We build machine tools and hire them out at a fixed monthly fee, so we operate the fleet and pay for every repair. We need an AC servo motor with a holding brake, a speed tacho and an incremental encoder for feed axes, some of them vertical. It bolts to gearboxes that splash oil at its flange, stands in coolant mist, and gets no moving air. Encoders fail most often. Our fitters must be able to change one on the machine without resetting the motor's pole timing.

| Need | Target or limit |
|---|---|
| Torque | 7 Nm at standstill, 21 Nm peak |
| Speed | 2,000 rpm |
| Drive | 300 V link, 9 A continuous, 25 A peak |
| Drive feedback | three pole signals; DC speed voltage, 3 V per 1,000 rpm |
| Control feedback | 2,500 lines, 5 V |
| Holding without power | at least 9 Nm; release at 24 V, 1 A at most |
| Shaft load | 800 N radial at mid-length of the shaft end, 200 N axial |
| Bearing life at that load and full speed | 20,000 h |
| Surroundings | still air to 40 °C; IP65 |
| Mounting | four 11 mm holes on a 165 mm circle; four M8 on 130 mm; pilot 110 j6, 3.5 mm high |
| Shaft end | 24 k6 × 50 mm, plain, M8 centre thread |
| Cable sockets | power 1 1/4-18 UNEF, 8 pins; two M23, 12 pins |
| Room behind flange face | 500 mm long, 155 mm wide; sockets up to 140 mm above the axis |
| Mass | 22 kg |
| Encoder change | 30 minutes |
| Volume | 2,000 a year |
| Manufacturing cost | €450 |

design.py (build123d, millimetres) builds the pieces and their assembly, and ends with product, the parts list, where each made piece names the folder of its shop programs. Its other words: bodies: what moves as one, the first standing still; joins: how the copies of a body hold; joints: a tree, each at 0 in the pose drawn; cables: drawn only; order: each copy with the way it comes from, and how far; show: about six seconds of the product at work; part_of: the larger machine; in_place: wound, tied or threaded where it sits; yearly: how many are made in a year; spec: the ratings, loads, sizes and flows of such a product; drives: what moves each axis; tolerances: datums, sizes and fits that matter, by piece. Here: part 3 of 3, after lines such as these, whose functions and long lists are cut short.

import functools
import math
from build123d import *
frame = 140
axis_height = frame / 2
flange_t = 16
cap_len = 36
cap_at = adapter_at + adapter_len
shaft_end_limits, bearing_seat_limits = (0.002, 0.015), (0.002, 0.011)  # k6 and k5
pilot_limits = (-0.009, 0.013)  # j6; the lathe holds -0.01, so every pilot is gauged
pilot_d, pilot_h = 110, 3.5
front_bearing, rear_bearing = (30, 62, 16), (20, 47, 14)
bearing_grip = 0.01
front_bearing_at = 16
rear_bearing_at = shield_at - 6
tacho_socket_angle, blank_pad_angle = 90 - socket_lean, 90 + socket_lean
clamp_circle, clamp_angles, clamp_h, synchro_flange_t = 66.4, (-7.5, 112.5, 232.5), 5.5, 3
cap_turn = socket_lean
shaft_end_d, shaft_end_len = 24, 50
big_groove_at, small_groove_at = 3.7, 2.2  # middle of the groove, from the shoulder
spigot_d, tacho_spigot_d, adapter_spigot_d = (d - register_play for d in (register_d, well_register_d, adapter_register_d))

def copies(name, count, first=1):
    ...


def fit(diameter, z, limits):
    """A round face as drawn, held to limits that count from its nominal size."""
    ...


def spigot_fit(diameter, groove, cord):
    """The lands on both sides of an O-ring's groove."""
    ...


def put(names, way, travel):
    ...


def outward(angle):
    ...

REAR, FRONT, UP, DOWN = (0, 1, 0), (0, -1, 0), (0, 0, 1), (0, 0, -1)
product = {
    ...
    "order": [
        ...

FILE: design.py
        {"group": "tacho housing", "steps": [{"put": ["Tacho housing-1"]}, put("Tacho housing O-ring-1", FRONT, 10)]},

        {"group": "encoder", "steps": [
            {"put": ["Encoder adapter-1"]},
            put("Adapter O-ring-1", FRONT, 10),
            put(["Encoder-1", "Encoder shaft-1"], REAR, 50),
            *[{"put": [c], "path": [[2.2 * v for v in outward(a)], [0, 40, 0]]} for c, a in zip(copies("Synchro clamp", 3), clamp_angles)],
            put(copies("Clamp screw", 3), REAR, 45),
            put("Encoder hub-1", FRONT, 15),
            put("Coupling screw-2", outward(180), 20)]},
        {"group": "elbow", "steps": [
            {"put": ["Power elbow-1"]},
            put("Elbow gasket-2", FRONT, 10),
            put(["Power socket-1", "Power insert-1", *copies("Power contact", 8)], FRONT, 20),
            put(copies("Power socket screw", 4), FRONT, 35)]},
        {"group": "cap", "steps": [
            {"put": ["Encoder cap-1"]},
            put(["Encoder socket-1", "Encoder socket ring-1", "Encoder insert-1", *copies("Encoder contact", 12)], outward(90 + cap_turn), 20),
            put("Cap O-ring-1", FRONT, 10)]},
        {"put": ["@stator"]},
        put("Housing-1", FRONT, 215),  # warmed to 130 C, with epoxy on the seat
        put("@lead guide", FRONT, 90),  # the brake's leads go down the open channel and into the stator's socket
        put("Shield pin-1", FRONT, 15),
        put("@drive end", FRONT, 350),
        put(copies("Shield washer", 4), FRONT, 15),
        put(copies("Shield screw", 4), FRONT, 35),
        put("Elbow gasket-1", UP, 10),
        put("Earth washer-1", UP, 10),
        put("Earth lug-1", UP, 10),
        put("Earth washer-2", UP, 10),
        put("Earth screw-1", UP, 15),
        put("Stator plug-1", UP, 25),  # its socket is backed through the open rear end
        put("@elbow", UP, 15),
        put(copies("Elbow washer", 2), UP, 50),
        put(copies("Elbow screw", 2), UP, 60),
        # The front pair lie under the socket's overhang: they go in from the side and take a bent key
        *[{"put": [f"{kind}-{k}"], "path": [[0, 0, lift], [15 * side, 0, 0]]} for kind, lift in (("Elbow washer", 1), ("Elbow screw", 15)) for k, side in ((3, -1), (4, 1))],
        put("Wave spring-1", REAR, 70),
        put("@rear shield", REAR, 85),
        put(copies("Shield washer", 4, 5), REAR, 55),
        put(copies("Shield screw", 4, 5), REAR, 70),
        put("@tacho rotor", REAR, 60),  # the key sets its poles to the rotor's; the carrier's slots trim the rest
        put("Tacho nut-1", REAR, 25),
        put("@tacho stator", REAR, 60),
        put(copies("Timing washer", 3), REAR, 40),
        put(copies("Timing screw", 3), REAR, 45),
        put("Magnetic screen-1", REAR, 40),
        put([*copies("Board spacer", 3), "Lead bush-1"], REAR, 20),
        put("@board", REAR, 40),
        put(copies("Board screw", 3), REAR, 25),
        put("Tacho socket gasket-1", outward(tacho_socket_angle), 10),
        put(["Tacho socket-1", "Tacho insert-1", *copies("Tacho contact", 12)], outward(tacho_socket_angle), 20),
        put(copies("Tacho socket screw", 4), outward(tacho_socket_angle), 30),
        put(["Signal plug-1", "Tacho plug-1"], REAR, 15),
        put("Coupling hub-1", REAR, 15),
        put("Coupling screw-1", DOWN, 20),
        put("Coupling spider-1", REAR, 15),
        put("@tacho housing", REAR, 35),
        put("@encoder", REAR, 35),  # its hub plugs into the spider
        put(copies("Through washer", 4), REAR, 45),
        put(copies("Through screw", 4), REAR, 100),
        put("Encoder plug-1", REAR, 10),
        put("@cap", REAR, 15),
        put(copies("Cap washer", 3), REAR, 35),
        put(copies("Cap screw", 3), REAR, 45),
        put("Rating plate-1", UP, 10),
        put(copies("Drive pin", 2), UP, 10),
    ],
    "show": [{"move": {"shaft": 720}, "seconds": 2.5}, {"move": {"shaft": 270}, "seconds": 1.5}, {"move": {"shaft": 360}, "seconds": 0.6}, {"move": {"shaft": 0}, "seconds": 1.4}],
    "tolerances": {
        "Shaft": {"features": [fit(shaft_end_d + bearing_grip, -shaft_end_len / 2, shaft_end_limits),
                               fit(front_bearing[0] + bearing_grip, front_bearing_at + front_bearing[2] / 2, bearing_seat_limits),
                               fit(rear_bearing[0] + bearing_grip, rear_bearing_at + rear_bearing[2] / 2, bearing_seat_limits)]},
        "Front shield": {"features": [fit(pilot_d, -pilot_h / 2, pilot_limits), *spigot_fit(spigot_d, flange_t + big_groove_at, 2)]},
        "Rear shield": {"features": spigot_fit(spigot_d, -big_groove_at, 2)},
        "Tacho housing": {"features": spigot_fit(tacho_spigot_d, -small_groove_at, 1.5)},
        "Encoder adapter": {"features": spigot_fit(adapter_spigot_d, -small_groove_at, 1.5)},
    },
    "spec": {
        "grams": 19500,
        "size": [frame, shaft_end_len + cap_at + cap_len, None],
        "volts": 300, "ip": 65,
        "mates": [["Front shield-1", "PCD 165"], ["Front shield-1", "PCD 130"], ["Shaft-1", "M8"]],
        "loads": [{"on": "Shaft-1", "newtons": 800, "way": list(DOWN), "at": [0, -shaft_end_len / 2, axis_height]},
                  {"on": "Shaft-1", "newtons": 200, "way": list(REAR), "at": [0, -shaft_end_len, axis_height]},
                  {"joint": "shaft", "newton_metres": 21}],
    },
}
